Adults who collect mechanical figures, and museum shops that sell to them, want a key-wound clockwork dancing figure: a doll in nineteenth-century dress that dances a jig on top of its own box. It stands in a living room and is wound for guests a few times a week. Owners keep such pieces for decades and pay for repairs themselves. An ordinary clock repairer must therefore be able to reach the works with hand tools, without breaking a glued joint, and to buy a lost key from stock.

The doll comes off by hand for packing. The owner can wind the piece, leave it stopped and start it later without touching the key. The face is to be plain and ordinary, never a caricature. The piece is for dry rooms and is sold to adults only, so no toy-safety approval is sought.

The maker is a small workshop with benches for wood, metal and sewing. Within reach it has suppliers for sheet metal, machining, gear cutting, castings, mouldings, presswork, springs, printing and finishing.

| Target | Value |
|---|---|
| Volume | 500 a year |
| Cost to make | at most €150 |
| Space at rest, key fitted | 220 x 125 x 310 mm high |
| Mass | at most 650 g |
| Dance stroke | 12 mm up and down, lifting 0.45 N |
| Tempo | 3 to 5.5 strokes a second |
| Dance per winding | at least 50 s |
| Fingers on the key | 1.2 N m without damage |

## Design

**Design decisions**

1. **Bounce the doll and leave its limbs free.** Driven limbs would need linkages inside a figure that may weigh only 46 g. The other choice is a bouncing floor under a fixed doll. A 187 x 92 x 5 mm hardwood floor weighs about 47 g, already over 0.45 N, and leaves the box open round its edge. So the doll rides on a vertical rod, and its loose legs strike a fixed lid.

2. **A crank, not a cam.** A throw of 6 mm gives the 12 mm stroke. With an 18 mm link and 4.9 strokes a second, the rod accelerates downward at the top by 0.006 x 30.8² x 1.33 = 7.6 m/s². Under a cam, gravity would have only 2.2 m/s² to spare, or 0.1 N on 46 g, to overcome guide friction. A crank pulls the rod down as well. The link's upper eye is 2.75 mm on a 2.45 mm pin, so the doll can also twist about 5° each way.

3. **Legs that cannot prop the doll.** The rod goes 5 mm lower than the height at which the soles land, which folds the knees and throws the legs. A straight leg would be a strut and stall the crank. The thighs therefore lean 18°, and stops at hip and knee keep the knee forward. Hip and knee pins lie across the body; only the ankles turn out. Each thigh stands 9.3 - 5.1 - 0.9 = 3.3 mm clear of the rod.

4. **49 strokes for each turn of the spring.** One mesh of 49:1 onto an 8-leaf pinion needs 392 teeth, which is 157 mm across at module 0.4 and far too tall for the box. Two meshes do it: 112 to 16 and 98 to 14. Five turns give 245 strokes. The great wheel's teeth carry 563 / 28 = 20 N, or about 60 MPa in 1.5 mm brass.

5. **Starting torque sizes the spring.** Lifting takes 0.45 x 6 = 2.7 N mm at the crank, about 2.9 with the link's slant, and an estimated 3.9 to start against friction. A 9 x 0.5 x 2,550 mm strip gives 47.6 N mm a turn, estimated at 563 down to 325 N mm over five turns. At 80 % efficiency the crank gets 9.2 to 5.3 N mm. A 0.4 mm strip wound equally far gives half of that (0.8³), and would fail to start the doll late in the run. Two guard pins keep the opening coil off the train.

6. **A fast fly holds the tempo.** The spring gives about 14 J over five turns, and lifting uses 0.45 x 0.012 x 245 = 1.3 J, so something must absorb the surplus. Air drag grows with speed squared. A vane geared up 82 to 8 brakes the crank 10.25³, or about 1,080, times as hard as the same vane on the crank shaft. It measures 53 x 26 mm and turns in front of the frame, 3.2 mm from the front wall.

7. **Stop at the fly, where torque is least.** The full spring gives 9.2 / 10.25 = 0.9 N mm there. A quarter turn of a knob presses a blade on a rubber O-ring with an estimated 2 N. At a friction of 0.4 and 5.1 mm radius it holds 4 N mm. A coil spring with 11 N on the stop's collar keeps the knob where it is set.

8. **One metal plate guides the rod.** The guide holes are 1.95 mm on a 1.8 mm rod. The lid has 0.5 mm of play and moves with the seasons, so a guide in the lid could bind. The upper guide is a bent tongue of the front plate, the lower one is riveted to it, and the same plate carries the crank. At the top of the stroke the rod stands 87 mm free below the doll and yields about 3.3 mm to 1 N sideways; a 1.2 mm rod would yield about 17 mm.

9. **A wooden case that lifts off.** A 2 mm zinc casting has about 51,400 mm² of wall and lid, or 690 g, which breaks the mass limit alone and needs a die. Mahogany walls of 5 mm, finger-jointed and glued, avoid both. The movement stands on the bottom, not in the case. Winding square and stop arbor end 0.7 mm short of the back wall, so the case can rise past them.

10. **A light doll.** The torso, the largest piece, is pine. Limbs and head are maple, which suits thin tongues and slits. Clothes are 0.5 mm cloth and the hat is felt. The face is carved, so plain features need no painted ones.

**How it is made at 500 a year**

- Brass plates, wheels, crank and link are laser-cut; bearing holes are reamed afterwards and wheel teeth hobbed. Blanking tools for three wheels and two plates, at an assumed €5,000 each, would put €50 on every toy in the first year, a third of the cost aim.
- The train's arbors are turned from C45 steel, and the three pinions are cut on them. They run in oiled brass holes with 0.05 mm of side play and 0.3 mm of end play.
- Spring hook, crank pin, wrist pin and stop arbor are turned from free-cutting steel. Rod and ankle staples are spring wire.
- Case parts are sawn and routed; the walnut plinth is mitred moulding. The rod's cap is turned from pine and drilled.
- The doll's wooden parts are turned or routed; torso, legs and shoes are then drilled in jigs. Clothes are cut, shaped, glued and sewn.
- Mainspring, No. 5 clock key, O-ring, screws, nuts, small rivets, joint pins and buttons are bought from stock.
- There are no cables or hoses.

**Assembly**

1. Rivet click and leaf spring to the great wheel; add arbor, ratchet, hook and clamped mainspring.
2. Press the other two wheels on their arbors, and rivet the lower guide to the front plate. Rivet pillars and guard pins into the back plate, lay in the arbors and the stop, and close with the front plate.
3. Press on the crank with its link and rod block.
4. Screw the movement through its board to the blocks on the bottom.
5. Slide in the rod and lock its set screw in the notch, which fixes the doll's height. This comes before the fly, whose vane sweeps the space in front of the screw.
6. Press on the fly, its vane already soldered in and its O-ring fitted, with the back pivot supported.
7. Lower the case, drive four screws from below, and glue on the lid, centred on the rod.
8. Push on the dressed doll; its cross pin lies on the rod's flat and sets the way it faces. Fit knob and key, and push the rod's cap into its hole in the back wall. For packing, the doll comes off and the cap goes on the rod.

For service, pull off the doll and key, unscrew the knob, take out the four bottom screws that enter the plinth and lift case and lid together. A funnel under the lid finds the rod again. The rod wears its cap except while the case passes over it.

**Check against the brief**

- Volume, 500 a year: to be tested on the first batch; no piece waits for a metal die or mould.
- Cost, €150: not costed; parts and hours must be priced before release. Laser cutting, stock parts and the wooden case serve it.
- Space: met; 197 x 112 mm with the key fitted, and 280 mm high at the top of the stroke, within 220 x 125 x 310 mm.
- Mass: about 585 g, an estimate; to be tested on the scales.
- Stroke: met, 12 mm. The 0.45 N load leaves 5.3 against 3.9 N mm for starting at the end of the run, to be tested.
- Tempo: estimated at 4.9 falling to 3.6 strokes a second; to be tested.
- Dance: estimated at 57 s; to be tested.
- Life, decades: not shown. Three windings a week make 38,000 strokes a year; guides, joints and the spring, at 1,500 MPa when full, need an endurance run.
- Key torque, 1.2 N m: met for winding. Shear is 147 MPa in the 3.4 mm square and 78 MPa in the spring hook, which yield at about 195 and 250; the strip's eye carries 84 MPa in tension, against over 1,000, and the 3 mm back end of the pillar that holds the outer loop about 53 MPa in bending, against 100 for soft brass. Turned the wrong way against the stop, key and spring put (1,200 + 563) / 28 = 63 N on the great wheel's teeth, about 190 MPa: its sheet must be half-hard, and click and ratchet be worked out.
- Repair: met up to the closed frame, since hand tools reach the works and the click, and no glued joint is broken; letting the spring down is to be tried on the first movement. Drawing crank and fly isn't shown: they leave a puller 0.5 and 0.8 mm, so it must be proved to fit or both be screwed on.
- Plain face: carved plain, but painted black, as caricature jig dancers once were; museum shops must be asked, and the paint changed if they object.
- Stock key, stopping while wound: met in the layout; the stop's grip is to be tested, and so is the doll's push fit of about 25 N, which must yield to a hand, as must the cap's on rod and wall.

Weak spots that stay open: with the doll off, a bare 1.8 mm rod stands up from the lid, so this is no children's toy. It could also pierce the eye of an adult bending over the box, so a blunt pine cap waits in the back wall, for the rod to wear whenever the doll is off. The cap's flat end is 14 mm wide and spreads a knock over 60 times the rod's section. It guards only if the owner puts it on, and a hard knock can still bruise. Whether buyers will take that is still to be asked; if not, the rod must be made to leave with the doll. The tempo sags as the spring runs down. To open the frame, for a new mainspring say, the repairer must also draw the pressed crank and fly off their shafts. The stop goes with the fly, and even after five turns the spring holds 325 N mm, enough to whip the train round at the repairer's fingers. The spring must therefore first be let down with the key, while a narrow screwdriver lifts the click from above. A label inside the case must say so; it isn't in the model yet. The plates stand 16.3 mm apart and the great wheel's front face lies 11.35 mm from the back one, which leaves 4.95 mm for click and blade. Pressing on the fly takes an estimated 0.3 to 0.7 kN through a small pivot, and the upper end of that range must be proved harmless.

design.py (build123d, millimetres) builds the pieces and their assembly, and ends with product, the parts list, where each made piece names the folder of its shop programs. Its other words: bodies: what moves as one, the first standing still; joins: how the copies of a body hold; joints: a tree, each at 0 in the pose drawn; flexible: thin and springy; stops: copies that meet at the end of a range; loops: pins that close a linkage; couples: gears, screws, belts and cables; followers: pushed along until they touch; springs: their two ends; order: each copy with the way it comes from, and how far; show: about six seconds of the product at work; set: formed after fitting; comes_out: pulls right out; bends: pressed aside as the other moves; yearly: how many are made in a year; spec: the ratings, loads, sizes and flows of such a product; turn: leaves its place by turning; drives: what moves each axis. Part 1 of 3:

FILE: design.py
"""Clockwork jig dancer: a jointed, dressed wooden doll, bounced on a rod by a spring movement in a finger-jointed case."""

from functools import cache
from math import acos, asin, atan2, cos, degrees, exp, hypot, pi, radians, sin, sqrt, tan

from build123d import *


# ---- Case
CASE_L, CASE_W, WALL = 176, 81, 5
WALL_FOOT, WALL_TOP = 11.5, 78
FINGER, FINGERS, FIRST_FINGER = 3.7, 8, 16
LID_L, LID_W, LID_T, LID_EDGE = 187, 92, 5, 0.5
LID_FIELD, LID_PLAY = 2, 0.5  # the field under the lid drops between the walls, with play to centre the lid on the rod
LID_RECESS, LID_RECESS_DEPTH = (30, 22, 4), 3  # length, width, corner: room for the upper guide
ROD_HOLE = 3
ROD_FUNNEL = 6  # leads the rod through the lid when the case is put back on
KEYHOLE, KNOB_HOLE = 7.5, 9.5
CAP_AT, CAP_HOLE, CAP_STEM, CAP_STEM_L = (-60, 54), 6, (5.8, 6.1), 4.5  # the rod's cap waits in the back wall; its stem tapers, since the hole moves with the seasons
CAP_D, CAP_H, CAP_EDGE, CAP_BORE_L = 20, 10, 3, 10
PLINTH_OUT, PLINTH_H = 10.5, 13
PLINTH_NOSE, PLINTH_STEP = 4, 7
PLINTH_SLOPE = [(5.8, 8.5), (3.9, 10.6), (2.2, 13)]  # (out from the wall, height)
BOTTOM_T, BOTTOM_TOP, BOTTOM_LAP, BOTTOM_PLAY = 3, 3.5, 5, 0.5
BOTTOM_SCREW_X = 62
BLOCK_L, BLOCK_W, BLOCK_H, BLOCK_X, BLOCK_SCREW_X = 104, 9, 10, 27, 45
BOARD_L, BOARD_W, BOARD_T = 164, 69.6, 4
BOARD_SLOT = (1, 77, 8, 25.6)  # x from, x to, y from, y to: the wheels and the spring dip through it
BOARD_TOP = BOTTOM_TOP + BLOCK_H + BOARD_T
LID_TOP = WALL_TOP + LID_T

# ---- Train: (module, teeth, profile shift, addendum in modules)
# The two loaded pinions have short tips, so that their wheels drive mostly after the line of centres, as clock teeth do.
GREAT, SECOND_PINION = (0.5, 112, -0.1, 0.9), (0.5, 16, 0.1, 0.6)
SECOND, CRANK_PINION = (0.4, 98, -0.2, 0.8), (0.4, 14, 0.2, 0.7)
REGULATOR, FLY_PINION = (0.4, 82, -0.5, 0.5), (0.4, 8, 0.5, 1.35)
PRESSURE_ANGLE, BACKLASH = 20, 0.05


def centres(wheel, pinion):
    return wheel[0] * (wheel[1] + pinion[1]) / 2


# Arbors as (x, z). Along them, levels count from the back plate's inner face toward the front.
TRAIN_Z, CRANK_Z = 33, 48
CRANK_AT = (0, CRANK_Z)
FLY_AT = (-centres(REGULATOR, FLY_PINION), CRANK_Z)
SECOND_AT = (sqrt(centres(SECOND, CRANK_PINION) ** 2 - (CRANK_Z - TRAIN_Z) ** 2), TRAIN_Z)
GREAT_AT = (SECOND_AT[0] + centres(GREAT, SECOND_PINION), TRAIN_Z)

# ---- Frame
BACK_Y, FRAME_GAP, PLATE_T, BEND_R = 25, 16.3, 1.2, 1.2
PLATE_X0, PLATE_X1, PLATE_H, PLATE_CORNER = -27, 82, 25, 2
LUG_X1, LUG_TOP, LUG_R = 7, 59.5, 5.5
PILLAR_D, PILLAR_END, PILLAR_THREAD, PILLAR_HEAD, PILLAR_HEAD_H = 4.5, 3, 4.2, 4.2, 0.6
PILLARS = [(x, TRAIN_Z + dz) for x in (78.8, -20.5) for dz in (9, -9)]
FOOT_XS, FOOT_W, FOOT_TOE, FOOT_HOLE = (-12, 66), 9, 4, 2.7
FRONT_FOOT_Y, BACK_FOOT_Y = 0, 30.3
FRONT_Y = BACK_Y - FRAME_GAP - PLATE_T
SIDE_SHAKE, END_SHAKE, PIVOT_OUT, LEAD_IN = 0.05, 0.15, 0.4, 0.3
SHOULDER_LOW, SHOULDER_HIGH = END_SHAKE, FRAME_GAP - END_SHAKE
PIVOT_LOW, PIVOT_HIGH = -PLATE_T - PIVOT_OUT, FRAME_GAP + PLATE_T + PIVOT_OUT
PIVOT, FLY_FRONT, CRANK_JOURNAL, WINDING_FRONT, WINDING_BACK, STOP_FRONT, STOP_BACK = 2, 2.5, 3, 4, 5, 4, 5  # reamed holes
PRESS, LIGHT_PRESS = 0.03, 0.02

# ---- Spring motor
SPRING_W, SPRING_T, SPRING_LEVEL, SPRING_TURNS, SPRING_PITCH, SPRING_FIRST_PITCH = 9, 0.5, 0.4, 28, 0.66, 1.3
SPRING_L, SPRING_EYE, SPRING_CORE = 2550, 3, 9
HOOK_D, HOOK_IN, HOOK_NECK, HOOK_HEAD, HOOK_HEAD_H = 2, 5, 0.6, 2.8, 0.45
KEY_SQUARE = 3.5  # clock key No. 5
SQUARE, SQUARE_FROM, SQUARE_TO, SQUARE_POINT = KEY_SQUARE - 0.1, -3, -9.8, 1.6
GUARD_D, GUARD_L, GUARD_END, GUARD_HEAD, GUARD_R, GUARD_SPREAD = 4, 9, 2.5, 3.6, 27, 17  # two pins make the coil open away from the train
GUARDS = [(GREAT_AT[0] - GUARD_R * cos(radians(GUARD_SPREAD)), TRAIN_Z + side * GUARD_R * sin(radians(GUARD_SPREAD))) for side in (1, -1)]
GREAT_LEVEL, GREAT_T, GREAT_BORE, GREAT_PLAY = 9.85, 1.5, 6, 0.05
GREAT_CROSSING = (4, 10.5, 24, 6.5)  # spokes, hub radius, rim radius, spoke width
RATCHET_LEVEL, RATCHET_T, RATCHET_BORE = GREAT_LEVEL + GREAT_T + GREAT_PLAY, 1.5, 5
RATCHET_TEETH, RATCHET_TIP, RATCHET_ROOT = 18, 8, 6.8
CLICK_R, CLICK_LEAD, CLICK_BOSS, CLICK_BORE, CLICK_PLAY = 14, 50, 2.9, 3, 0.1
CLICK_SHANK, CLICK_HEAD, CLICK_HEAD_H, CLICK_SINK = 2, 4.4, 0.6, 3
LEAF_T, LEAF_W, LEAF_R, LEAF_TIP, LEAF_FOOT_W = 0.8, 0.8, 9.9, 31, 5.4
LEAF_RIVETS, RIVET_D, RIVET_HOLE, RIVET_SINK = (13.5, 18.5), 1.5, 1.6, 2.6
KEY_D, KEY_L, KEY_SPAN, KEY_WING, KEY_T = 6.5, 24, 36, 15, 1.6

# ---- Wheels, crank, rod and fly
WHEEL_T, WHEEL_BORE, ARBOR_D, FLY_ARBOR_D = 1, 4, 3, 2.5
SECOND_LEVEL, SECOND_PINION_FROM, SECOND_CROSSING = 14.2, 8.7, (5, 5.5, 16, 2.6)
REGULATOR_LEVEL, CRANK_PINION_TO, REGULATOR_CROSSING = 9.6, 15.7, (5, 5, 13.5, 2.2)
FLY_PINION_FROM, FLY_PINION_TO, FLY_COLLAR_D, FLY_COLLAR_L = 8.8, 11.4, 3.2, 0.8
FLY_HUB_D, FLY_BORE, FLY_HUB_LEVEL, FLY_HUB_L, FLY_SEAT_L, FLY_SLIT = 5, 2, 18.3, 21, 3, 6  # a short seat: the hub is pressed on in the finished movement
VANE_SPAN, VANE_W, VANE_T, VANE_CORNER, VANE_NOTCH = 53, 26, 0.3, 3, 2
THROW, CRANK_LEVEL, CRANK_T, CRANK_BORE, CRANK_HUB, CRANK_BOSS = 6, 18, 2, 2.5, 3.2, 2.8
LINK_L, LINK_T, LINK_EYE, LINK_W, LINK_BORE, LINK_FLOAT = 18, 1.5, 3, 3, 2.5, 0.15
WRIST_HOLE, WRIST_FLOAT = 2.75, 0.4  # the slack at the upper pin lets the rod twist
PIN_D, PIN_TAIL, PIN_HEAD, PIN_HEAD_H = LINK_BORE - SIDE_SHAKE, 2, 4.2, 0.7
ROD_BLOCK_W, ROD_BLOCK_DEPTH, ROD_BLOCK_UP, ROD_BLOCK_DOWN, SET_SCREW_DOWN = 5, 6.5, 2.2, 5.3, 3.2
LINK_Y = BACK_Y - CRANK_LEVEL - CRANK_T - LINK_FLOAT - LINK_T / 2
ROD_BLOCK_BACK = LINK_Y - LINK_T / 2 - WRIST_FLOAT
ROD_BLOCK_FRONT = ROD_BLOCK_DEPTH - ROD_BLOCK_BACK
LINK_LEAN = degrees(asin(THROW / LINK_L))
WRIST_Z = CRANK_Z + LINK_L * cos(radians(LINK_LEAN))
OVERTRAVEL = WRIST_Z - (CRANK_Z - THROW + LINK_L)  # the rod goes so much lower than where the soles land, and folds the legs
ROD_D, ROD_L = 1.8, 166
ROD_FLAT, ROD_NOTCH_L, ROD_KEY_L = 0.3, 2.1, 5.5  # a notch for the set screw fixes the doll's height, a flat on top the way it faces
ROD_TWIST = 5  # each way; with the link floating along its pins the slack gives about 8
GUIDE_HOLE, GUIDE_NOSE = 1.95, 3.5
UPPER_GUIDE_Z, UPPER_GUIDE_W = 76, 2 * LUG_X1  # a tongue of the front plate, which so carries both guides and the crank
LOWER_GUIDE_Z, LOWER_GUIDE_W, LOWER_GUIDE_H = 23.4, 12, 10.6
GUIDE_EAR_L, GUIDE_EAR_H = 14.5, 6.6  # carries the rivets clear of the second wheel
GUIDE_RIVETS = [(x, LOWER_GUIDE_Z + LOWER_GUIDE_H - GUIDE_EAR_H / 2) for x in (-6.5, -11.5)]

# ---- Stop: a quarter turn of the knob on the back wall brings a blade's edge onto a rubber tyre on the fly, or takes it off
TYRE_BORE, TYRE_CORD, TYRE_LEVEL, TYRE_STRETCH, TYRE_SQUEEZE = 6, 2, 23.2, 0.2, 0.35  # O-ring 6 x 2
DRUM_D, DRUM_L, TYRE_GROOVE_W = 8.4, 4, 2.4
STOP_BEARING, STOP_REACH = 120, (TYRE_BORE + TYRE_STRETCH + STOP_FRONT - SIDE_SHAKE) / 2 + TYRE_CORD - TYRE_SQUEEZE
STOP_AT = (FLY_AT[0] + STOP_REACH * cos(radians(STOP_BEARING)), CRANK_Z + STOP_REACH * sin(radians(STOP_BEARING)))
STOP_D, STOP_COLLAR_D, STOP_COLLAR_LEVEL = 6, 8, 13.8
BLADE_T, BLADE_FROM, BLADE_TO = 1.8, 20.5, 25.5
STOP_SPRING_WIRE, STOP_SPRING_D, STOP_SPRING_COILS, STOP_SPRING_FREE = 0.7, 7.8, 5, 22
KNOB_STEM, KNOB_D, KNOB_FROM, KNOB_TO, KNOB_SLOT, KNOB_SLOT_L = 8, 13, -20.5, -16.5, 4, 3
KNOB_SCREW, KNOB_SCREW_L, KNOB_SCREW_HOLE, KNOB_THREAD_L = 2, 16, 2.2, 6.5

# ---- Doll: heights above the table, with the soles just on the lid. Its front is -y.
DOLL_YAW = 13
TORSO_Z = 157
HEM, SKIRT_TOP, WAIST, SHOULDER, NECK_ROOT, NECK_TOP = (22.6, 122), (20.5, 163), (11.3, 182), (14.4, 211), (6.5, 220.5), (6.5, 225.5)  # (radius, height)
RIBS, CHEST = (11.3, 191), (14.4, 202)
RIB_BLEND, CHEST_BLEND, SHOULDER_BLEND = 25, 25, 6
SOCKET, SOCKET_GRIP, SOCKET_MOUTH = 20, 4, 5  # only its last few millimetres grip, so that the doll lifts off by hand
SOCKET_PIN_DOWN, SOCKET_PIN_PAST = 2.5, 5  # a cross pin lies on the rod's flat
ROD_FOOT = TORSO_Z + SOCKET - ROD_L
NECK_PEG, NECK_PEG_L, NECK_BACK = 6, 8, 1.2
HEAD_Z, HEAD_R, HEAD_CHIN = 239.8, 11.8, 16.1
FACE = [
    (0, -1.5, 9, 9, -2.8),  # plane of the face
    (0, -1.6, 1.6, 1.3, 2.0),  # tip of the nose
    (0, 1.2, 1.1, 2.4, 1.3),  # bridge
    (3.9, 5.2, 2.6, 0.9, 0.8),  # brow
    (3.9, 3.0, 2.3, 1.5, -1.5),  # eye socket
    (3.9, 2.9, 1.3, 0.8, 1.3),  # eye
    (5.2, -1.8, 2.3, 2.2, 1.0),  # cheek
    (0, -5.4, 3.2, 1.6, 1.1),  # mouth
    (0, -5.4, 3.0, 0.6, -1.3),  # line of the lips
    (0, -9.6, 3.0, 1.6, 1.0),  # chin
]
# Only the ankles are turned out: hip and knee pins lie across the body, so that the legs swing side by side
HIP_X, KNEE_Y, KNEE_Z, ANKLE_Z, TURN_OUT = 9.3, 1.5, 129, 104, 56
THIGH_L, THIGH_LEAN, HIP_BACK = 32, 18, 8  # the stops of knee and hip keep the knee ahead of the leg's line, so that it always gives
HIP_Y, HIP_Z = KNEE_Y + THIGH_L * sin(radians(THIGH_LEAN)), KNEE_Z + THIGH_L * cos(radians(THIGH_LEAN))
KNEE_TONGUE_T, KNEE_TONGUE_R, KNEE_TONGUE_W, KNEE_SLOT = 3.6, 4, 6.4, 4
HIP_TONGUE_T, HIP_TONGUE_R, HIP_TONGUE_L, HIP_SLOT, HIP_SLOT_AHEAD, ROOF_GAP = 4.6, 3.4, 16, 5, 13, 0.1
HIP_PIN, HIP_PIN_L = 2, 14
JOINT_PIN, JOINT_PLAY, KNEE_PIN_L, ANKLE_PIN, ANKLE_PIN_L = 1, 0.2, 8, 1.5, 6
THIGH_D, KNEE_D = 10.2, 9.8
SHIN_END, SHIN_SLIT = 97.3, 1.2
SHIN = [(4.9, 123), (4.45, 110.5), (3.3, SHIN_END)]  # (radius, height)
SOLE_Z, SHOE_H = LID_TOP + 0.05, 12
SHOE = [  # sections from heel to toe: ahead of the ankle, width, sole, top, corner
    (-5.4, 3.6, 2.5, 11.4, 1.6), (-4.3, 6.6, -0.2, 12.2, 1.6), (-2, 8, -0.3, 12.3, 1.5), (1, 8.2, -0.3, 12.3, 1.5),
    (4, 8.2, -0.3, 12.3, 1.6), (6.5, 8.3, -0.3, 11.3, 1.9), (9, 8.4, -0.2, 8.4, 2), (12, 8.2, 0, 6.2, 1.9),
    (15, 7.6, 0.8, 5.3, 1.7), (18, 6.6, 2, 5.3, 1.3), (20.3, 5.2, 3.4, 5.7, 0.9), (21.6, 3.2, 4.6, 5.7, 0.45),
]
HEEL_NOTCH = (2.4, 5.6, 2.7)  # from, to, height
CREASES, CREASE_R = [(8.7, 10.2), (10.4, 8.2), (12.4, 7)], 1.2  # across the instep; centres: ahead of the ankle, height
STAPLE_WIRE, STAPLE_R, STAPLE_SPREAD, STAPLE_SLANT, STAPLE_IN = 0.6, 1.2, 2.4, 8, 5
ANKLE_STOP_R, TOE_DOWN, STAPLE_LIFT = 3.5, 4, 0.3  # a second pin between the staple's legs stops the shoe both ways; the slit's roof takes its thrust
ARM_Z, ARM_R, ARM_AROUND, ARM_SPLAY, ARM_GAP = 206.5, 12.5, 67, 11.7, 0.3
ARM_SWING = {-1: 9, 1: 17}  # right, left
ARM_RANGE = 78  # from hanging, until the arm meets the collar; the sleeves are not sewn to the jacket and do not check it
ARM = [(0, 0, 5.8, 2.6), (11, -0.3, 5.6, 2.6), (22, -1.5, 5.4, 2.5), (33, -1.4, 5.4, 2.4), (44, 1.2, 5.2, 2.4), (55, 5.2, 4.8, 2.4)]  # down, forward, half width, thickness
HAND = [(53, 5, 3, 1.9), (55.5, 6, 3.6, 2.3), (58, 7.2, 4.3, 3), (60.5, 8, 3.9, 3), (62.3, 8.4, 2.7, 2.2), (63.2, 8.5, 1.2, 1.1)]
ARM_SCREW, ARM_SCREW_L, ARM_SCREW_PLAIN, ARM_SCREW_TOP, ARM_HOLE, ARM_SINK = 2, 12, 3, 2.3, 2.3, 4.9  # the arm swings on the screw's plain shank

# ---- Clothes
CLOTH, FELT, SEAM = 0.5, 1, 0.6
JACKET_TOP, TAILS_HEM, CUTAWAY_SLOPE, CUTAWAY_GAP, CUTAWAY_BACK = 218.5, 164.5, 37, 1.5, 2
CAPE_HEM, CAPE_TOP, ARMHOLE_R = 210.2, 219.8, 7.2
SHIRT_W, SHIRT_TOP = 7.5, 209.5
COLLAR_POINT_W, COLLAR_POINT_Z, COLLAR_POINT_EDGE = 11, 206.9, 0.5
FACING_DOWN, FACING_SEAM = 33, 4.5  # from the shoulder: down to the elbow, forward to the seam
BUTTON_D, BUTTON_ZS = 2.4, (205.5, 185)
TIE_Z, TIE_H = 221, 2.6
BOW_L, BOW_H, BOW_WAIST, BOW_FOLD, KNOT_W = 17, 6.4, 2.6, 0.6, 3
HAT_YAW, HAT_TILT, HAT_SINK = -8, 10, 0.15  # the hat is worn askew
BRIM_FLAT, BRIM_BEND, BRIM_DROOP = 13, 6, 58
BRIM = [(13, 0), (11.8, 7.5), (6.5, 12), (-2, 14), (-10.5, 15.6), (-17, 14.6), (-20.3, 8.5), (-20.8, 0)]  # half of its plan
CROWN_X = -8.7
CROWN_FOOT, CROWN_WAIST = (8.3, 0), (5.9, 11.5)  # (radius, height) inside
CROWN_TOP = [(-0.3, 5.6, 14.5), (-0.9, 5, 17.3), (-1.8, 3.8, 19.7), (-2.6, 2.3, 21.3), (-3, 0.8, 22)]  # (lean, radius, height)
BAND_LOW, BAND_W, BAND_TILT = 2.6, 6.6, 12
RIBBON_KNOT_W, RIBBON_KNOT_H, RIBBON_KNOT_BEARING, RIBBON_KNOT_UP = 5, 6, 215, 4.8
RIBBON_TAIL_X, RIBBON_TAIL_L, RIBBON_TAIL_W, RIBBON_TAB = -18.7, 35, (3, 8), 4
RIBBON_LOOP_R = 16
RIBBON_LOOP_OUT = [(3, 7), (-0.5, 13), (-6, 17.5), (-11.5, 17.6), (-16.5, 13), (-17.6, 7.5)]  # from the crown's axis: along, height
RIBBON_LOOP_IN = [(-16.4, 7.5), (-14.8, 12), (-11, 14.8), (-7, 13.5), (-4, 9.5), (-2, 5)]

LOW = (Align.CENTER, Align.CENTER, Align.MIN)
HIGH = (Align.CENTER, Align.CENTER, Align.MAX)


def polar(radius, angle):
    return radius * cos(radians(angle)), radius * sin(radians(angle))


def radius_at(a, b, height):
    """Radius of the cone through two (radius, height) points."""
    return a[0] + (b[0] - a[0]) * (height - a[1]) / (b[1] - a[1])


def turned(*steps):
    """Half section of a stepped shaft along z; a step is (diameter, from, to, chamfer at from, chamfer at to)."""
    points = [(0, steps[0][1])]
    for d, low, high, *chamfers in steps:
        a, b = chamfers or (0, 0)
        points += [(d / 2 - a, low)] + [(d / 2, low + a)] * bool(a) + [(d / 2, high - b)] * bool(b) + [(d / 2 - b, high)]
    with BuildSketch(Plane.XZ) as section:
        Polygon(*points, (0, steps[-1][2]), align=None)
    return section.sketch


# ================================================================ Case

def finger_heights():
    return [FIRST_FINGER - WALL_FOOT + FINGER / 2 + 2 * FINGER * k for k in range(FINGERS)]


def finger_slots(long=True):
    """The gaps in a wall's end, from its lower edge up."""
    edges = [z + side * FINGER / 2 for z in finger_heights() for side in (-1, 1)]
    edges = edges if long else [0, *edges, WALL_TOP - WALL_FOOT]
    return list(zip(edges[::2], edges[1::2]))


def long_wall(holes=()):
    with BuildPart() as wall:
        with BuildSketch(Plane.XZ):
            Rectangle(CASE_L, WALL_TOP - WALL_FOOT, align=(Align.CENTER, Align.MIN))
            with Locations([(side * (CASE_L - WALL) / 2, z) for side in (-1, 1) for z in finger_heights()]):
                Rectangle(WALL, FINGER, mode=Mode.SUBTRACT)
            for (x, z), d in holes:
                with Locations((x, z - WALL_FOOT)):
                    Circle(d / 2, mode=Mode.SUBTRACT)
        extrude(amount=WALL / 2, both=True)
    return wall.part


def make_front_wall():
    return long_wall()


BACK_WALL_HOLES = [(GREAT_AT, KEYHOLE), (STOP_AT, KNOB_HOLE), (CAP_AT, CAP_HOLE)]


def make_back_wall():
    return long_wall(BACK_WALL_HOLES)


def make_end_wall():
    with BuildPart() as wall:
        with BuildSketch(Plane.XZ):
            Rectangle(CASE_W - 2 * WALL, WALL_TOP - WALL_FOOT, align=(Align.CENTER, Align.MIN))
            with Locations([(0, z) for z in finger_heights()]):
                Rectangle(CASE_W, FINGER)
        extrude(amount=WALL / 2, both=True)
    return wall.part


LID_FIELD_L, LID_FIELD_W = CASE_L - 2 * (WALL + LID_PLAY), CASE_W - 2 * (WALL + LID_PLAY)


def make_lid():
    with BuildPart() as lid:
        Box(LID_L, LID_W, LID_T, align=LOW)
        chamfer(lid.edges().group_by(Axis.Z)[-1], LID_EDGE)
        Box(LID_FIELD_L, LID_FIELD_W, LID_FIELD, align=HIGH)
        with BuildSketch(Plane.XY.offset(-LID_FIELD)):
            RectangleRounded(*LID_RECESS)
        extrude(amount=LID_RECESS_DEPTH, mode=Mode.SUBTRACT)
        with Locations(Pos(Z=LID_RECESS_DEPTH - LID_FIELD) * Rot(X=180)):
            CounterSinkHole(ROD_HOLE / 2, ROD_FUNNEL / 2, counter_sink_angle=90)
    return lid.part


def plinth_section():
    """The moulding, outward from the wall's face and up from the table, with rebates for the wall and the bottom."""
    with BuildSketch() as section:
        with BuildLine():
            Polyline(PLINTH_SLOPE[-1], (0, PLINTH_H), (0, WALL_FOOT), (-WALL, WALL_FOOT), (-WALL, BOTTOM_TOP), (BOTTOM_LAP, BOTTOM_TOP),
                     (BOTTOM_LAP, 0), (PLINTH_OUT, 0), (PLINTH_OUT, PLINTH_STEP), (PLINTH_SLOPE[0][0], PLINTH_STEP), PLINTH_SLOPE[0])
            ThreePointArc(*PLINTH_SLOPE)
        make_face()
        for corner, radius in (((PLINTH_OUT, PLINTH_STEP), PLINTH_NOSE), ((PLINTH_OUT, 0), 1), (PLINTH_SLOPE[-1], 1.5)):
            fillet(section.vertices().sort_by_distance(corner)[0], radius)
    return section.sketch


BOTTOM_PILOT, BOTTOM_PILOT_DEPTH = 1.4, 5.5


def plinth(length, screws):
    with BuildPart() as strip:
        with BuildSketch(Plane.YZ):
            add(plinth_section())
        extrude(amount=length / 2 + PLINTH_OUT + 1, both=True)
        for side in (-1, 1):
            split(bisect_by=Plane((side * length / 2, 0, 0), z_dir=(-side, 1, 0)))
        for x in screws:
            with Locations((x, 0, BOTTOM_TOP)):
                Cylinder(BOTTOM_PILOT / 2, BOTTOM_PILOT_DEPTH, align=LOW, mode=Mode.SUBTRACT)
    return strip.part


def make_long_plinth():
    return plinth(CASE_L, (-BOTTOM_SCREW_X, BOTTOM_SCREW_X))


def make_short_plinth():
    return plinth(CASE_W, ())


BOTTOM_L, BOTTOM_W = CASE_L + 2 * (BOTTOM_LAP - BOTTOM_PLAY), CASE_W + 2 * (BOTTOM_LAP - BOTTOM_PLAY)
BOTTOM_SCREWS = [(sx * BOTTOM_SCREW_X, sy * CASE_W / 2) for sx in (-1, 1) for sy in (-1, 1)]
BOTTOM_HOLE, BOTTOM_SINK = 2.2, 4.1
FOOT_SCREWS = [(x, y) for x in FOOT_XS for y in (FRONT_FOOT_Y, BACK_FOOT_Y)]
BLOCK_SCREWS = [(BLOCK_X + side * BLOCK_SCREW_X, y) for side in (-1, 1) for y in (FRONT_FOOT_Y, BACK_FOOT_Y)]  # they place the movement in the case
BOTTOM_HOLES = [(x, -y) for x, y in BOTTOM_SCREWS + BLOCK_SCREWS]
BLOCK_PILOT = 1.75
BLOCK_HOLES = [(-BLOCK_X, ROD_HOLE), *[(x - BLOCK_X, BLOCK_PILOT) for x in FOOT_XS], *[(side * BLOCK_SCREW_X, BOTTOM_PILOT) for side in (-1, 1)]]


def make_bottom():
    """Its z points down, away from the case."""
    with BuildPart() as bottom:
        Box(BOTTOM_L, BOTTOM_W, BOTTOM_T, align=HIGH)
        with Locations(BOTTOM_HOLES):
            CounterSinkHole(BOTTOM_HOLE / 2, BOTTOM_SINK / 2, counter_sink_angle=90)
    return bottom.part


def make_mounting_block():
    with BuildPart() as block:
        Box(BLOCK_L, BLOCK_W, BLOCK_H, align=HIGH)
        for x, d in BLOCK_HOLES:
            with Locations((x, 0)):
                Hole(d / 2)
    return block.part


BOARD_SLOT_R = 4


def make_mounting_board():
    x0, x1, y0, y1 = BOARD_SLOT
    with BuildPart() as board:
        Box(BOARD_L, BOARD_W, BOARD_T, align=HIGH)
        with BuildSketch():
            with Locations(((x0 + x1) / 2, (y0 + y1) / 2)):
                RectangleRounded(x1 - x0, y1 - y0, BOARD_SLOT_R)
        extrude(amount=-BOARD_T, mode=Mode.SUBTRACT)
        with Locations(FOOT_SCREWS):
            Hole(FOOT_HOLE / 2)
        Hole(ROD_HOLE / 2)
    return board.part


# ================================================================ Movement

def plate_outline():
    with BuildSketch() as outline:
        with Locations((PLATE_X0, TRAIN_Z - PLATE_H / 2)):
            Rectangle(PLATE_X1 - PLATE_X0, PLATE_H, align=Align.MIN)
            Rectangle(LUG_X1 - PLATE_X0, LUG_TOP - TRAIN_Z + PLATE_H / 2, align=Align.MIN)
        fillet(outline.vertices().group_by(Axis.Y)[-1], LUG_R)
        fillet(outline.vertices().filter_by(lambda v: v.Y < TRAIN_Z + PLATE_H / 2 + 0.1), PLATE_CORNER)
    return outline.sketch


def plate_holes(front):
    """Reamed holes: place, diameter."""
    pivots = [(GREAT_AT, WINDING_FRONT if front else WINDING_BACK), (SECOND_AT, PIVOT), (CRANK_AT, CRANK_JOURNAL if front else PIVOT), (FLY_AT, FLY_FRONT if front else PIVOT)]
    posts = [(at, PILLAR_END + SIDE_SHAKE) for at in PILLARS] + [(at, GUARD_END + SIDE_SHAKE) for at in GUARDS if not front]
    return [*pivots, (STOP_AT, STOP_FRONT if front else STOP_BACK), *posts]


def foot_reach(front):
    """From the plate's outer face to its screws."""
    return FRONT_Y - FRONT_FOOT_Y if front else BACK_FOOT_Y - BACK_Y - PLATE_T


def angle_section(height, reach):
    """A bent strip: one leg up along y, the other out along x, with the outer corner at the origin."""
    with BuildSketch() as section:
        Polygon((0, 0), (reach, 0), (reach, PLATE_T), (PLATE_T, PLATE_T), (PLATE_T, height), (0, height), align=None)
        fillet(section.vertices().sort_by_distance((PLATE_T, PLATE_T))[0], BEND_R)
        fillet(section.vertices().sort_by_distance((0, 0))[0], BEND_R + PLATE_T)
    return section.sketch


ROD_LEVEL = BACK_Y - FRAME_GAP  # from the front plate's inner face


def frame_plate(front):
    """The inner face lies on z = 0; the feet, and the front plate's guide for the rod, are bent outward."""
    out = 1 if front else -1
    with BuildPart() as plate:
        extrude(plate_outline(), amount=PLATE_T, dir=(0, 0, out))
        for x in FOOT_XS:
            with BuildSketch(Plane((x, BOARD_TOP, 0), x_dir=(0, 0, out), z_dir=(-out, 0, 0))):
                add(angle_section(TRAIN_Z - PLATE_H / 2 - BOARD_TOP, PLATE_T + foot_reach(front) + FOOT_TOE))
            extrude(amount=FOOT_W / 2, both=True)
            with Locations(Plane((x, BOARD_TOP, out * (PLATE_T + foot_reach(front))), z_dir=(0, 1, 0))):
                Hole(FOOT_HOLE / 2, PLATE_T)
        if front:
            with BuildSketch(Plane((0, UPPER_GUIDE_Z + PLATE_T, 0), x_dir=(0, 0, 1), z_dir=(1, 0, 0))):
                add(angle_section(UPPER_GUIDE_Z + PLATE_T - CRANK_Z, ROD_LEVEL + GUIDE_NOSE))
            extrude(amount=UPPER_GUIDE_W / 2, both=True)
            fillet(plate.edges().filter_by(Axis.Y).filter_by_position(Axis.Y, UPPER_GUIDE_Z, WALL_TOP).group_by(Axis.Z)[-1], PLATE_CORNER)
            with Locations(Plane((0, UPPER_GUIDE_Z, ROD_LEVEL), z_dir=(0, 1, 0))):
                Hole(GUIDE_HOLE / 2, PLATE_T)
        for at, d in plate_holes(front) + [(at, RIVET_HOLE) for at in GUIDE_RIVETS if front]:
            with Locations(at):
                Hole(d / 2, PLATE_T)
    return plate.part


def make_front_plate():
    return frame_plate(front=True)


def make_back_plate():
    return frame_plate(front=False)


PILLAR_STEPS = [(PILLAR_END, -PLATE_T, 0), (PILLAR_D, 0, FRAME_GAP), (PILLAR_END, FRAME_GAP, FRAME_GAP + PILLAR_THREAD, 0, LEAD_IN)]


def make_pillar():
    """Riveted over behind the back plate; M3 in front."""
    with BuildPart() as pillar:
        revolve(turned((PILLAR_HEAD, -PLATE_T - PILLAR_HEAD_H, -PLATE_T, LEAD_IN, 0), *PILLAR_STEPS), Axis.Z)
    return pillar.part


GUARD_STEPS = [(GUARD_END, -PLATE_T, 0), (GUARD_D, 0, GUARD_L, 0, LEAD_IN)]


def make_guard_pin():
    """Riveted over behind the back plate."""
    with BuildPart() as pin:
        revolve(turned((GUARD_HEAD, -PLATE_T - PILLAR_HEAD_H, -PLATE_T, LEAD_IN, 0), *GUARD_STEPS), Axis.Z)
    return pin.part


def tip_diameter(gear):
    module, teeth, _, addendum = gear
    return module * (teeth + 2 * addendum)


def gear_outline(gear):
    """Involute teeth, the first one centred on +x."""
    module, teeth, shift, _ = gear
    alpha, pitch = radians(PRESSURE_ANGLE), module * teeth / 2
    base, root, tip = pitch * cos(alpha), pitch - module * (1.25 - shift), tip_diameter(gear) / 2
    thickness = module * (pi / 2 + 2 * shift * tan(alpha)) - BACKLASH

    def half(r):
        roll = acos(min(base / r, 1))
        return degrees(thickness / 2 / pitch + tan(alpha) - alpha - tan(roll) + roll)

    start = max(base, root)
    flank = (start, (start + tip) / 2, tip)
    edges = []
    for k in range(teeth):
        mid, step = 360 * k / teeth, 360 / teeth
        for side in (-1, 1):
            edges.append(Edge.make_three_point_arc(*(polar(r, mid + side * half(r)) for r in flank)))
            if root < base:
                edges.append(Edge.make_line(*(polar(r, mid + side * half(base)) for r in (root, base))))
        edges.append(Edge.make_three_point_arc(*(polar(tip, mid + f * half(tip)) for f in (-1, 0, 1))))
        edges.append(Edge.make_three_point_arc(polar(root, mid + half(start)), polar(root, mid + step / 2), polar(root, mid + step - half(start))))
    return Face(Wire(edges))


def crossings(spokes, hub, rim, width):
    """The windows between a wheel's spokes."""
    with BuildSketch() as windows:
        Circle(rim)
        Circle(hub, mode=Mode.SUBTRACT)
        with PolarLocations(rim / 2, spokes):
            Rectangle(rim + 1, width, mode=Mode.SUBTRACT)
        fillet(windows.vertices(), 1)
    return windows.sketch


def wheel(gear, thickness, bore, crossing, rivets=()):
    with BuildPart() as blank:
        extrude(gear_outline(gear), amount=thickness, dir=(0, 0, 1))
        extrude(crossings(*crossing), amount=thickness, mode=Mode.SUBTRACT)
        Hole(bore / 2)
        for at, d, sink in rivets:
            with Locations(Pos(at) * Rot(X=180)):
                CounterSinkHole(d / 2, sink / 2, counter_sink_angle=90)
    return blank.part


LEAF_HOLES = [((-r, 0), RIVET_HOLE) for r in LEAF_RIVETS]
GREAT_RIVETS = [((CLICK_R, 0), CLICK_SHANK, CLICK_SINK), *[(at, d, RIVET_SINK) for at, d in LEAF_HOLES]]


def make_great_wheel():
    """Its rivets lie flush behind, where it is the cheek of the spring."""
    return wheel(GREAT, GREAT_T, GREAT_BORE, GREAT_CROSSING, GREAT_RIVETS)


def make_second_wheel():
    return wheel(SECOND, WHEEL_T, WHEEL_BORE, SECOND_CROSSING)


def make_regulator_wheel():
    return wheel(REGULATOR, WHEEL_T, WHEEL_BORE, REGULATOR_CROSSING)


BACK_PIVOT = (PIVOT - SIDE_SHAKE, PIVOT_LOW, SHOULDER_LOW, LEAD_IN, 0)
SEAT_OVER = 0.4
SECOND_SEAT = (SECOND_LEVEL, SECOND_LEVEL + WHEEL_T + SEAT_OVER)  # knurled
REGULATOR_SEAT = (REGULATOR_LEVEL - SEAT_OVER, REGULATOR_LEVEL + WHEEL_T)  # knurled
CRANK_SEAT = (CRANK_LEVEL, CRANK_LEVEL + CRANK_T)  # knurled
RATCHET_SEAT = (RATCHET_LEVEL, RATCHET_LEVEL + RATCHET_T + SEAT_OVER)  # knurled
SECOND_STEPS = [BACK_PIVOT, (ARBOR_D, SHOULDER_LOW, SECOND_PINION_FROM), (tip_diameter(SECOND_PINION), SECOND_PINION_FROM, SECOND_LEVEL),
                (WHEEL_BORE + PRESS, *SECOND_SEAT, 0, LEAD_IN), (ARBOR_D, SECOND_SEAT[1], SHOULDER_HIGH), (PIVOT - SIDE_SHAKE, SHOULDER_HIGH, PIVOT_HIGH, 0, LEAD_IN)]
CRANK_STEPS = [BACK_PIVOT, (ARBOR_D, SHOULDER_LOW, REGULATOR_SEAT[0]), (WHEEL_BORE + PRESS, *REGULATOR_SEAT, LEAD_IN, 0),
               (tip_diameter(CRANK_PINION), REGULATOR_SEAT[1], CRANK_PINION_TO), (WHEEL_BORE, CRANK_PINION_TO, SHOULDER_HIGH),
               (CRANK_JOURNAL - SIDE_SHAKE, SHOULDER_HIGH, CRANK_LEVEL), (CRANK_BORE + PRESS, *CRANK_SEAT, 0, LEAD_IN)]
FLY_NECK = (FLY_ARBOR_D, FLY_PINION_TO, SHOULDER_HIGH - FLY_COLLAR_L)  # the hob runs out here
FLY_STEPS = [BACK_PIVOT, (FLY_ARBOR_D, SHOULDER_LOW, FLY_PINION_FROM), (tip_diameter(FLY_PINION), FLY_PINION_FROM, FLY_PINION_TO),
             FLY_NECK, (FLY_COLLAR_D, FLY_NECK[2], SHOULDER_HIGH), (FLY_FRONT - SIDE_SHAKE, SHOULDER_HIGH, FLY_HUB_LEVEL),
             (FLY_BORE + LIGHT_PRESS, FLY_HUB_LEVEL, FLY_HUB_LEVEL + FLY_SEAT_L, 0, LEAD_IN)]
WINDING_STEPS = [(WINDING_BACK - SIDE_SHAKE, SQUARE_TO, SHOULDER_LOW, SQUARE_POINT, 0), (SPRING_CORE, SHOULDER_LOW, GREAT_LEVEL - GREAT_PLAY),
                 (GREAT_BORE - SIDE_SHAKE, GREAT_LEVEL - GREAT_PLAY, RATCHET_LEVEL, 0, 0.1),
                 (RATCHET_BORE + PRESS, *RATCHET_SEAT, 0, 0.15), (RATCHET_BORE + PRESS - 0.3, RATCHET_SEAT[1], SHOULDER_HIGH),
                 (WINDING_FRONT - SIDE_SHAKE, SHOULDER_HIGH, PIVOT_HIGH, 0, LEAD_IN)]


def pinion_span(steps, pinion):
    return next(step[1:3] for step in steps if step[0] == tip_diameter(pinion))


def arbor(steps, pinion):
    """A turned arbor with its pinion cut from the solid."""
    low, high = pinion_span(steps, pinion)
    with BuildPart() as shaft:
        revolve(turned(*steps), Axis.Z)
        with BuildSketch(Plane.XY.offset(low)):
            Circle(tip_diameter(pinion))
        extrude(amount=high - low, mode=Mode.SUBTRACT)
        extrude(Pos(Z=low) * gear_outline(pinion), amount=high - low, dir=(0, 0, 1))
    return shaft.part


def make_second_arbor():
    return arbor(SECOND_STEPS, SECOND_PINION)


def make_crank_shaft():
    return arbor(CRANK_STEPS, CRANK_PINION)


def make_fly_arbor():
    return arbor(FLY_STEPS, FLY_PINION)


HOOK_LEVEL = SPRING_LEVEL + SPRING_W / 2
HOOK_SEAT = SPRING_CORE / 2 + HOOK_NECK


def make_winding_arbor():
    """The square is pointed, so that the key finds it."""
    with BuildPart() as shaft:
        revolve(turned(*WINDING_STEPS), Axis.Z)
        with BuildSketch(Plane.XY.offset(SQUARE_TO)):
            Circle(WINDING_BACK)
            Rectangle(SQUARE, SQUARE, mode=Mode.SUBTRACT)
        extrude(amount=SQUARE_FROM - SQUARE_TO, mode=Mode.SUBTRACT)
        with Locations(Plane.XZ * Pos(0, HOOK_LEVEL)):
            Hole(HOOK_D / 2)
    return shaft.part


HOOK_STEPS = [(HOOK_D + PRESS, -HOOK_IN - HOOK_NECK, 0, LEAD_IN, 0), (HOOK_HEAD, 0, HOOK_HEAD_H, 0, 0.15)]


def make_spring_hook():
    with BuildPart() as hook:
        revolve(turned(*HOOK_STEPS), Axis.Z)
    return hook.part


SPRING_LOOP = (PILLARS[0][0] - GREAT_AT[0], PILLARS[0][1] - GREAT_AT[1])


def make_mainspring():
    """The eye hangs on the arbor's hook, the loop on the upper right pillar."""
    first, loop = SPRING_CORE / 2 + 0.02, PILLAR_D / 2 + 0.03
    rings = [first] + [first + SPRING_FIRST_PITCH + SPRING_PITCH * k for k in range(SPRING_TURNS)]
    shift = (rings[-1] - rings[-2]) / 2
    reach, bearing = hypot(SPRING_LOOP[0] - shift, SPRING_LOOP[1]), atan2(SPRING_LOOP[1], SPRING_LOOP[0] - shift)
    leave = degrees(bearing + acos((rings[-2] + shift - loop) / reach))

    def side(out):
        edges = []
        for a, b in zip(rings, rings[1:]):
            centre, r = Vector((b - a) / 2, 0), (a + b) / 2 + out
            end = leave if b == rings[-1] else 0
            edges.append(Edge.make_three_point_arc(*(polar(a + out, t) for t in (0, -90, -180))))
            edges.append(Edge.make_three_point_arc(*(centre + Vector(polar(r, t)) for t in (180, 120, end))))
        return edges + [Edge.make_line(edges[-1] @ 1, Vector(SPRING_LOOP) + Vector(polar(loop + out, leave)))]

    inner, outer = side(0), side(SPRING_T)
    ends = [Edge.make_line(inner[0] @ 0, outer[0] @ 0), Edge.make_three_point_arc(*(Vector(SPRING_LOOP) + Vector(polar(loop, leave - t)) for t in (0, 160, 320)))]
    ends += [Edge.make_three_point_arc(*(Vector(SPRING_LOOP) + Vector(polar(loop + SPRING_T, leave - t)) for t in (0, 160, 320)))]
    ends += [Edge.make_line(ends[1] @ 1, ends[2] @ 1)]
    with BuildPart() as spring:
        extrude(Face(Wire(inner + outer + ends)), amount=SPRING_W, dir=(0, 0, 1))
        with Locations(Plane.XZ * Pos(-(SPRING_EYE - HOOK_D - 2 * PRESS) / 2, SPRING_W / 2)):
            Cylinder(SPRING_EYE / 2, first + SPRING_T + 0.1, align=LOW, mode=Mode.SUBTRACT)
    return spring.part


def make_ratchet():
    """The steep faces drive the click clockwise, seen from the front."""
    with BuildPart() as ratchet:
        with BuildSketch():
            Polygon(*[polar(r, CLICK_LEAD + 360 * k / RATCHET_TEETH) for k in range(RATCHET_TEETH) for r in (RATCHET_ROOT, RATCHET_TIP)], align=None)
        extrude(amount=RATCHET_T)
        Hole(RATCHET_BORE / 2)
    return ratchet.part


def make_click():
    """Built about its rivet; the corners are given about the winding arbor."""
    corners = [polar(RATCHET_ROOT + 0.1, CLICK_LEAD - 0.3), polar(RATCHET_TIP + 0.25, CLICK_LEAD - 360 / RATCHET_TEETH), (CLICK_R - CLICK_BOSS + 0.5, 0),
               (CLICK_R, 0), (CLICK_R + 1, CLICK_BOSS - 0.3), polar(RATCHET_TIP + 1, CLICK_LEAD - 0.3)]
    with BuildPart() as click:
        with BuildSketch():
            Polygon(*[(x - CLICK_R, y) for x, y in corners], align=None)
            Circle(CLICK_BOSS)
        extrude(amount=RATCHET_T)
        Hole(CLICK_BORE / 2)
    return click.part


CLICK_RIVET_STEPS = [(CLICK_SHANK - SIDE_SHAKE, -GREAT_T, 0), (CLICK_BORE - SIDE_SHAKE, 0, RATCHET_T + CLICK_PLAY),
                     (CLICK_HEAD, RATCHET_T + CLICK_PLAY, RATCHET_T + CLICK_PLAY + CLICK_HEAD_H, 0, 0.2)]


def make_click_rivet():
    with BuildPart() as rivet:
        revolve(turned(*CLICK_RIVET_STEPS), Axis.Z)
        with Locations((0, 0, -GREAT_T)):
            Cone(CLICK_SINK / 2, 0, CLICK_SINK / 2, align=LOW)
    return rivet.part


def make_click_spring():
    """A curved leaf on the spoke opposite the click; its tip is drawn into the click's back by its preload."""
    with BuildPart() as leaf:
        with BuildSketch() as outline:
            with BuildLine():
                inner, outer = (CenterArc((0, 0), r, LEAF_TIP, 180 - LEAF_TIP) for r in (LEAF_R, LEAF_R + LEAF_W))
                Line(inner @ 0, outer @ 0)
                Line(inner @ 1, outer @ 1)
            make_face()
            toe = LEAF_RIVETS[-1] + LEAF_FOOT_W / 2
            Polygon((-LEAF_R, 0), (-LEAF_R, -LEAF_FOOT_W / 2), (-LEAF_RIVETS[-1], -LEAF_FOOT_W / 2), (-toe + 1, 0), (-LEAF_RIVETS[-1], LEAF_FOOT_W / 2),
                    (-LEAF_R, LEAF_FOOT_W / 2), align=None)
            with Locations((-LEAF_RIVETS[-1], 0)):
                Circle(LEAF_FOOT_W / 2)
        extrude(amount=LEAF_T)
        for at, d in LEAF_HOLES:
            with Locations(at):
                Hole(d / 2)
    return leaf.part


VANE_SLIT = VANE_T + 0.1
TYRE_UP = TYRE_LEVEL - FLY_HUB_LEVEL
FLY_HUB_STEPS = [(FLY_HUB_D, 0, TYRE_UP - DRUM_L / 2, LEAD_IN, 0), (DRUM_D, TYRE_UP - DRUM_L / 2, TYRE_UP + DRUM_L / 2), (FLY_HUB_D, TYRE_UP + DRUM_L / 2, FLY_HUB_L, 0, LEAD_IN)]


def make_fly_hub():
    """Pressed home against the arbor's shoulder; grooved for the tyre, slit for the vane."""
    with BuildPart() as hub:
        revolve(turned(*FLY_HUB_STEPS), Axis.Z)
        with BuildSketch(Plane.XY.offset(TYRE_UP)):
            Circle(DRUM_D)
            Circle((TYRE_BORE + TYRE_STRETCH) / 2, mode=Mode.SUBTRACT)
        extrude(amount=TYRE_GROOVE_W / 2, both=True, mode=Mode.SUBTRACT)
        Hole(FLY_BORE / 2)
        with Locations((0, 0, FLY_HUB_L)):
            Box(FLY_HUB_D + 1, VANE_SLIT, FLY_SLIT, align=HIGH, mode=Mode.SUBTRACT)
    return hub.part


def make_fly_vane():
    """The notch straddles the hub, and centres the vane on it."""
    with BuildPart() as vane:
        with BuildSketch():
            RectangleRounded(VANE_SPAN, VANE_W, VANE_CORNER)
            with Locations((0, -VANE_W / 2)):
                Rectangle(FLY_HUB_D + 0.1, 2 * VANE_NOTCH, mode=Mode.SUBTRACT)
        extrude(amount=VANE_T)
    return vane.part


STOP_STEPS = [(STOP_BACK - SIDE_SHAKE, SQUARE_TO, 2 * END_SHAKE, LEAD_IN, 0), (STOP_D, 2 * END_SHAKE, STOP_COLLAR_LEVEL),
              (STOP_COLLAR_D, STOP_COLLAR_LEVEL, FRAME_GAP), (STOP_FRONT - SIDE_SHAKE, FRAME_GAP, BLADE_TO, 0, LEAD_IN)]
STOP_TANG, STOP_TANG_L = KNOB_SLOT - 0.1, KNOB_SLOT_L + 0.5


def make_stop_arbor():
    """A blade in front, a tang with an M2 thread for the knob behind; the spring presses its collar on the front plate."""
    with BuildPart() as shaft:
        revolve(turned(*STOP_STEPS), Axis.Z)
        for thickness, low, high in ((BLADE_T, BLADE_FROM, BLADE_TO), (STOP_TANG, SQUARE_TO, SQUARE_TO + STOP_TANG_L)):
            with BuildSketch(Plane.XY.offset(low)):
                Circle(STOP_D)
                Rectangle(STOP_D, thickness, mode=Mode.SUBTRACT)
            extrude(amount=high - low, mode=Mode.SUBTRACT)
        with Locations((0, 0, SQUARE_TO)):
            Cylinder(KNOB_SCREW / 2, KNOB_THREAD_L, align=LOW, mode=Mode.SUBTRACT)
    return shaft.part


def make_stop_spring():
    with BuildPart() as spring:
        Cylinder(STOP_SPRING_D / 2, STOP_COLLAR_LEVEL, align=LOW)
        Hole(STOP_SPRING_D / 2 - STOP_SPRING_WIRE)
    return spring.part


KNOB_STEPS = [(KNOB_D, KNOB_FROM, KNOB_TO, 0.6, 0.6), (KNOB_STEM, KNOB_TO, SQUARE_TO + KNOB_SLOT_L, 0, LEAD_IN)]


def make_stop_knob():
    """Knurled; its slotted stem goes in through the back wall once the case is on."""
    with BuildPart() as knob:
        revolve(turned(*KNOB_STEPS), Axis.Z)
        with Locations((0, 0, SQUARE_TO)):
            Box(KNOB_D, KNOB_SLOT, KNOB_SLOT_L, align=LOW, mode=Mode.SUBTRACT)
        Hole(KNOB_SCREW_HOLE / 2)
    return knob.part


def make_crank():
    with BuildPart() as crank:
        with BuildSketch():
            lean = degrees(acos((CRANK_HUB - CRANK_BOSS) / THROW))
            hub, boss = polar(CRANK_HUB, lean), polar(CRANK_BOSS, lean)
            with BuildLine():
                Line(hub, (THROW + boss[0], boss[1]))
                ThreePointArc((THROW + boss[0], boss[1]), (THROW + CRANK_BOSS, 0), (THROW + boss[0], -boss[1]))
                Line((THROW + boss[0], -boss[1]), (hub[0], -hub[1]))
                ThreePointArc((hub[0], -hub[1]), (-CRANK_HUB, 0), hub)
            make_face()
        extrude(amount=CRANK_T)
        Hole(CRANK_BORE / 2)
        with Locations((THROW, 0)):
            Hole(PIN_TAIL / 2)
    return crank.part


def make_link():
    with BuildPart() as link:
        with BuildSketch() as outline:
            Rectangle(LINK_L, LINK_W)
            with GridLocations(LINK_L, 0, 2, 1):
                Circle(LINK_EYE)
            fillet(outline.vertices().filter_by(lambda v: abs(abs(v.Y) - LINK_W / 2) < 0.01), 2)
        extrude(amount=LINK_T / 2, both=True)
        for x, d in ((-LINK_L / 2, LINK_BORE), (LINK_L / 2, WRIST_HOLE)):
            with Locations((x, 0)):
                Hole(d / 2)
    return link.part


def pin_steps(end_float):
    journal = LINK_T + 2 * end_float
    return [(PIN_TAIL + PRESS, -CRANK_T + 0.1, 0, LEAD_IN, 0), (PIN_D, 0, journal), (PIN_HEAD, journal, journal + PIN_HEAD_H, 0, 0.2)]


def make_crank_pin():
    with BuildPart() as pin:
        revolve(turned(*pin_steps(LINK_FLOAT)), Axis.Z)
    return pin.part


def make_wrist_pin():
    with BuildPart() as pin:
        revolve(turned(*pin_steps(WRIST_FLOAT)), Axis.Z)
    return pin.part


ROD_BLOCK_BORE = ROD_D + 0.05


def make_rod_block():
    """The rod passes along z; the link pin goes in behind, an M2 set screw in front."""
    with BuildPart() as block:
        with Locations((0, -ROD_BLOCK_FRONT, -ROD_BLOCK_DOWN)):
            Box(ROD_BLOCK_W, ROD_BLOCK_DEPTH, ROD_BLOCK_DOWN + ROD_BLOCK_UP, align=(Align.CENTER, Align.MIN, Align.MIN))
        Hole(ROD_BLOCK_BORE / 2)
        with Locations(Plane.XZ):
            Hole(PIN_TAIL / 2)
            with Locations((0, -SET_SCREW_DOWN)):
                Hole(1)
    return block.part


ROD_NOTCH = WRIST_Z - SET_SCREW_DOWN - ROD_FOOT
ROD_FLATS = [(ROD_NOTCH - ROD_NOTCH_L / 2, ROD_NOTCH + ROD_NOTCH_L / 2), (ROD_L - ROD_KEY_L, ROD_L)]

ROD_FLAT_Y = ROD_FLAT - ROD_D / 2


def make_rod():
    with BuildPart() as rod:
        revolve(turned((ROD_D, 0, ROD_L, LEAD_IN, LEAD_IN)), Axis.Z)
        for low, high in ROD_FLATS:
            with Locations((0, ROD_FLAT_Y, low)):
                Box(ROD_D, ROD_D, high - low, align=(Align.CENTER, Align.MAX, Align.MIN), mode=Mode.SUBTRACT)
    return rod.part


def make_lower_guide():
    """Built about the rod, with its underside on z = 0."""
    with BuildPart() as guide:
        with BuildSketch(Plane((0, FRONT_Y, 0), x_dir=(0, -1, 0), z_dir=(-1, 0, 0))):
            add(angle_section(LOWER_GUIDE_H, FRONT_Y + GUIDE_NOSE))
        extrude(amount=LOWER_GUIDE_W / 2, both=True)
        with Locations((0, FRONT_Y, LOWER_GUIDE_H)):
            Box(GUIDE_EAR_L, PLATE_T, GUIDE_EAR_H, align=Align.MAX)
        fillet(guide.edges().filter_by(Axis.Z).group_by(Axis.Y)[0], PLATE_CORNER)
        fillet(guide.edges().filter_by(Axis.Y).group_by(Axis.Z)[-1], PLATE_CORNER)
        Hole(GUIDE_HOLE / 2)
        with Locations([Plane.XZ * Pos(x, z - LOWER_GUIDE_Z) for x, z in GUIDE_RIVETS]):
            Hole(RIVET_HOLE / 2)
    return guide.part


# ================================================================ Doll

def shoulder_frame(side):
    """On the arm's flat inner side, at its screw: z outward, y up the arm. Side -1 is the doll's right."""
    return Rot(Z=side * ARM_AROUND) * Pos(0, -ARM_R, ARM_Z - TORSO_Z) * Rot(X=90 - ARM_SPLAY)


def hip_frame(side):
    """At the middle of the hip pin, which lies along x."""
    return Pos(side * HIP_X, HIP_Y, HIP_Z - TORSO_Z)


def ankle_frame(side):
    """From the knee to the ankle pin, which lies along x; the toe points to -y."""
    return Pos(Z=ANKLE_Z - KNEE_Z) * Rot(Z=side * TURN_OUT)


def torso_outline():
    points = [(0, TORSO_Z), (radius_at(HEM, SKIRT_TOP, TORSO_Z), TORSO_Z), SKIRT_TOP, WAIST, RIBS, CHEST, SHOULDER, NECK_ROOT, NECK_TOP, (0, NECK_TOP[1])]
    with BuildSketch() as outline:
        Polygon(*[(r, z - TORSO_Z) for r, z in points], align=None)
        for (r, z), blend in ((RIBS, RIB_BLEND), (CHEST, CHEST_BLEND), (SHOULDER, SHOULDER_BLEND)):
            fillet(outline.vertices().sort_by_distance((r, z - TORSO_Z))[0], blend)
    return outline.sketch


@cache
def trunk(layers):
    """The turned body with a flat under each arm, as it stands under so many layers of cloth."""
    with BuildPart() as body:
        with BuildSketch(Plane.XZ):
            add(torso_outline())
            if layers:
                offset(amount=layers * CLOTH, kind=Kind.INTERSECTION)
                split(bisect_by=Plane.YZ)
        revolve(axis=Axis.Z)
        for side in (-1, 1):
            split(bisect_by=Plane(shoulder_frame(side)).offset((layers - 1) * CLOTH - ARM_GAP), keep=Keep.BOTTOM)
    return body.part


DRIVEN = 0.1  # holes in wood are so much under the wire that is driven into them
SOCKET_D = ROD_D + 0.05
NECK_HOLE_L = NECK_PEG_L + 0.5
ARM_PILOT, ARM_PILOT_L = 1.4, 9.5
HIP_SLOT_DEPTH = HIP_Z + HIP_TONGUE_R + ROOF_GAP - TORSO_Z
SOCKET_PIN = Rot(Z=-DOLL_YAW) * Pos(SOCKET_PIN_PAST, ROD_FLAT_Y - HIP_PIN / 2, SOCKET - SOCKET_PIN_DOWN) * Rot(Y=-90)  # at its inner end, z outward


def make_torso():
    with BuildPart() as torso:
        add(trunk(0))
        with Locations(Rot(X=180)):
            CounterSinkHole(SOCKET_D / 2, SOCKET_MOUTH / 2, SOCKET - SOCKET_GRIP, counter_sink_angle=90)
        Cylinder((ROD_D - DRIVEN) / 2, SOCKET, align=LOW, mode=Mode.SUBTRACT)
        with Locations(SOCKET_PIN):
            Cylinder((HIP_PIN - DRIVEN) / 2, 2 * HIP_PIN_L, align=LOW, mode=Mode.SUBTRACT)
        with Locations((0, NECK_BACK, NECK_TOP[1] - TORSO_Z)):
            Cylinder(NECK_PEG / 2, NECK_HOLE_L, align=HIGH, mode=Mode.SUBTRACT)
        for side in (-1, 1):
            with BuildSketch():
                with Locations((side * HIP_X, HIP_Y)):
                    SlotCenterToCenter(2 * HIP_SLOT_AHEAD, HIP_SLOT, rotation=90)
            extrude(amount=HIP_SLOT_DEPTH, mode=Mode.SUBTRACT)
            with Locations(hip_frame(side) * Rot(Y=side * 90) * Pos(Z=-HIP_PIN_L / 2)):
                Cylinder((HIP_PIN - DRIVEN) / 2, 2 * HIP_PIN_L, align=LOW, mode=Mode.SUBTRACT)
            with Locations(shoulder_frame(side) * Pos(Z=-CLOTH - ARM_GAP)):
                Cylinder(ARM_PILOT / 2, ARM_PILOT_L, align=HIGH, mode=Mode.SUBTRACT)
    return torso.part


def make_rod_cap():
    """Worn by the rod when the doll is off, and gripped like the doll; its blunt end points up, its stem down from z = 0."""
    with BuildPart() as cap:
        Cylinder(CAP_D / 2, CAP_H, align=LOW)
        fillet(cap.edges().group_by(Axis.Z)[-1], CAP_EDGE)
        Cone(CAP_STEM[0] / 2, CAP_STEM[1] / 2, CAP_STEM_L, align=HIGH)
        with Locations((0, 0, -CAP_STEM_L)):
            Cylinder(SOCKET_D / 2, CAP_BORE_L - SOCKET_GRIP, align=LOW, mode=Mode.SUBTRACT)
            Cylinder((ROD_D - DRIVEN) / 2, CAP_BORE_L, align=LOW, mode=Mode.SUBTRACT)
    return cap.part


def skull_radius(z):
    """The turned egg, from its widest line."""
    return HEAD_R * sqrt(max(1 - (z / (HEAD_R if z > 0 else HEAD_CHIN)) ** 2, 0))


def face_relief(x, z):
    return sum(rise * exp(-((x - at) / w) ** 2 - ((z - height) / h) ** 2) for off, height, w, h, rise in FACE for at in {off, -off})


HEAD_FOOT, HEAD_TOP = NECK_TOP[1] - HEAD_Z, HEAD_R - 0.05


def make_head():
    """Turned to an egg, then carved in front with plain features."""
    heights = [HEAD_FOOT + 0.65 * k for k in range(36)] + [8.9, 9.55, 10.15, 10.7, 11.15, 11.5, HEAD_TOP]
    bearings = [*range(-60, 60, 5), *range(60, 300, 15)]
    with BuildPart() as head:
        sections = []
        for z in heights:
            r, points = skull_radius(z), []
            for bearing in bearings:
                x, front = r * sin(radians(bearing)), max(cos(radians(bearing)), 0)
                points.append((x, -r * cos(radians(bearing)) - min(face_relief(x, z), 0) * front * r / HEAD_R, z))
            back = bearings.index(180)
            turns = [(b - 180) % 360 for b in bearings[back:] + bearings[:back]] + [360]
            sections.append(Face(Wire([Edge.make_spline(points[back:] + points[:back], periodic=True, parameters=turns)])))
        loft(sections)
        with Locations((0, 0, HEAD_FOOT)):
            Cylinder((NECK_PEG - 0.1) / 2, NECK_PEG_L, align=HIGH)
    return head.part


def limb_section(down, forward, half_width, thickness, cloth=0):
    """Half an ellipse on the arm's flat side; with cloth, the arch that covers it."""
    plane = Plane((forward, -down, 0), x_dir=(1, 0, 0), z_dir=(0, -1, 0))
    arc = Edge.make_ellipse(half_width, thickness, plane, 0, 180)
    if not cloth:
        return Face(Wire([arc, Edge.make_line(arc @ 1, arc @ 0)]))
    cover = Edge.make_ellipse(half_width + cloth, thickness + cloth, plane, 0, 180)
    return Face(Wire([cover, Edge.make_line(cover @ 1, arc @ 1), arc, Edge.make_line(arc @ 0, cover @ 0)]))
